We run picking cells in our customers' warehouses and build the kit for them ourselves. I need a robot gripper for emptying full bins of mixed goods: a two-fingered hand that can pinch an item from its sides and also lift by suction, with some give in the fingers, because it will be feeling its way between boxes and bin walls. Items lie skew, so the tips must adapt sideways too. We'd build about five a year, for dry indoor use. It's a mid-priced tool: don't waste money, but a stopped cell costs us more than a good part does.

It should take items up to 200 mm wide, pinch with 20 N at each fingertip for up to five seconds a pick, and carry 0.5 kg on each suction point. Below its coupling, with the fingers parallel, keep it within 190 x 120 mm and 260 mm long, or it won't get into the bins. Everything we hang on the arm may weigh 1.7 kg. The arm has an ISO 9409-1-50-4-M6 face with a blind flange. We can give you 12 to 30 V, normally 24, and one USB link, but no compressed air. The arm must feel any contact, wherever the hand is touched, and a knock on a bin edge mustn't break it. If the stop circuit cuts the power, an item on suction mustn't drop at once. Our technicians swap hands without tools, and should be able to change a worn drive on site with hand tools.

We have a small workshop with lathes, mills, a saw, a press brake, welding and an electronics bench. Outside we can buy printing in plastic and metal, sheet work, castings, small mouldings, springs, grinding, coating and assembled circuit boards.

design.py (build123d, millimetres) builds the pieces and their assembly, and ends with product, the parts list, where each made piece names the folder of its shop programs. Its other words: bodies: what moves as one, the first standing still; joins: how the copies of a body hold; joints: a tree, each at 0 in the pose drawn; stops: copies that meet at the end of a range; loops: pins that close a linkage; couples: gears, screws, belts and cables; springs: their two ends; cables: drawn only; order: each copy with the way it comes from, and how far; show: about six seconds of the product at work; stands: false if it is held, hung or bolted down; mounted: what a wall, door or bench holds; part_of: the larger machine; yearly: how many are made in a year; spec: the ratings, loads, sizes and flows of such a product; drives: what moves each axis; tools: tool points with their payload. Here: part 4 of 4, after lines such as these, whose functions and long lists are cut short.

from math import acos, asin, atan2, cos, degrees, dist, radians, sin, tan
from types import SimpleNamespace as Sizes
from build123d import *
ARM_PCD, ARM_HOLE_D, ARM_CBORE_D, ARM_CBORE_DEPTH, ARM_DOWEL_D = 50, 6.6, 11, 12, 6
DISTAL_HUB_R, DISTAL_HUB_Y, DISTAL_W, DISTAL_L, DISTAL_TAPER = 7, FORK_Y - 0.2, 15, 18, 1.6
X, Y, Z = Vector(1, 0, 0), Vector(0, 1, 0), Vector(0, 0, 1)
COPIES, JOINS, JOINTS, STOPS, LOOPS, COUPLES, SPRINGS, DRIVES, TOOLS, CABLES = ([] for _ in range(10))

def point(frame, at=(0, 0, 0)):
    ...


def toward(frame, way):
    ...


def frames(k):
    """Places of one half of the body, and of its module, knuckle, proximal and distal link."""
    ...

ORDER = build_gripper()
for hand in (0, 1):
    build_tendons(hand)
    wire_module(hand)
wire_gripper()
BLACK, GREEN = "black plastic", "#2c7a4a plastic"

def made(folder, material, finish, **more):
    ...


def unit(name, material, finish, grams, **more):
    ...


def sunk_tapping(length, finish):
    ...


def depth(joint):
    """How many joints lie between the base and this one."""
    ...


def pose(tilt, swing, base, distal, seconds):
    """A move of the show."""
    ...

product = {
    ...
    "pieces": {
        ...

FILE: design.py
        "Bush": unit("wrapped composite bush 3 x 4.5 x 3", "mild steel strip with sintered bronze and PTFE lining", "tin-plated steel", 0.2),
        "Eyelet": unit("ceramic thread guide eyelet 3 x 2, bore 1.2, polished", "alumina ceramic", "white plastic", 0.04),
        "Proximal link": made("proximal_link", "PA12", "#dcdcd8 plastic"),
        "Pad carrier": made("pad_carrier", "PA12", "#dcdcd8 plastic"),
        "Grip pad": made("grip_pad", "rubber", "#c4bcb6 rubber"),
        "Distal link": made("distal_link", "PA12", BLACK),
        "Suction tip": made("suction_tip", "resin", "white plastic"),
        "Nipple": unit("barbed nipple 2 x 7.5 for 2.5 mm tube, stainless", "stainless steel", "stainless steel", 0.14),
        "Tip sensor": unit("time-of-flight distance sensor board 8 x 7, 5 V, I2C address 0x29, with leads", "FR4", GREEN, 0.3),
        "Suction cup": unit("suction cup 24 mm, one fold, silicone, push-on, 17 N", "silicone", "#8d8a8c rubber", 2.5),
        "Sunk screw": sunk_tapping(6.5, "zinc steel"),
        "Short screw": {"bought": "TAPPING 2.2x6.5"},
        "Long screw": {"bought": "TAPPING 2.2x9.5"},
        "Washer": {"bought": "ISO7089 M2"},
        "Long M2 screw": {"bought": "ISO7045 M2x8"},
        "M2 screw": {"bought": "ISO7045 M2x6"},
    },
    "bodies": {body: [name for piece, name, on, place in COPIES if on == body] for body in dict.fromkeys(copy[2] for copy in COPIES)},
    "joins": JOINS,
    "joints": sorted(JOINTS, key=depth),
    "stops": STOPS,
    "loops": LOOPS,
    "couples": COUPLES,
    "springs": SPRINGS,
    "drives": DRIVES,
    "tools": TOOLS,
    "cables": CABLES,
    "order": ORDER,
    "show": [pose(35, 0, 0, -35, 1), pose(12, 0, 10, -22, 1), pose(0, 0, 0, 0, 0.8), pose(0, 0, -12, -25, 0.8), pose(4, 22, -12, -25, 0.7), pose(4, -22, -12, -25, 0.9), pose(22, 0, 5, -25, 1)],
    "stands": False,
    "mounted": ["Arm adapter-1"],
    "part_of": "robot arm",
    # 800 g for the gripper, and an estimate of 620 g for what stays on the arm: adapter, force sensor, socket and ring
    "spec": {"grams": 800 + 620, "volts": 24, "mates": [["Arm adapter-1", f"PCD {ARM_PCD}"]],
             "loads": [{"on": f"Distal link-{k + 1}", "newtons": 20, "way": toward(frames(k)[4], X), "at": point(frames(k)[4], (0, 0, -DISTAL_L))} for k in (0, 1)]},
}
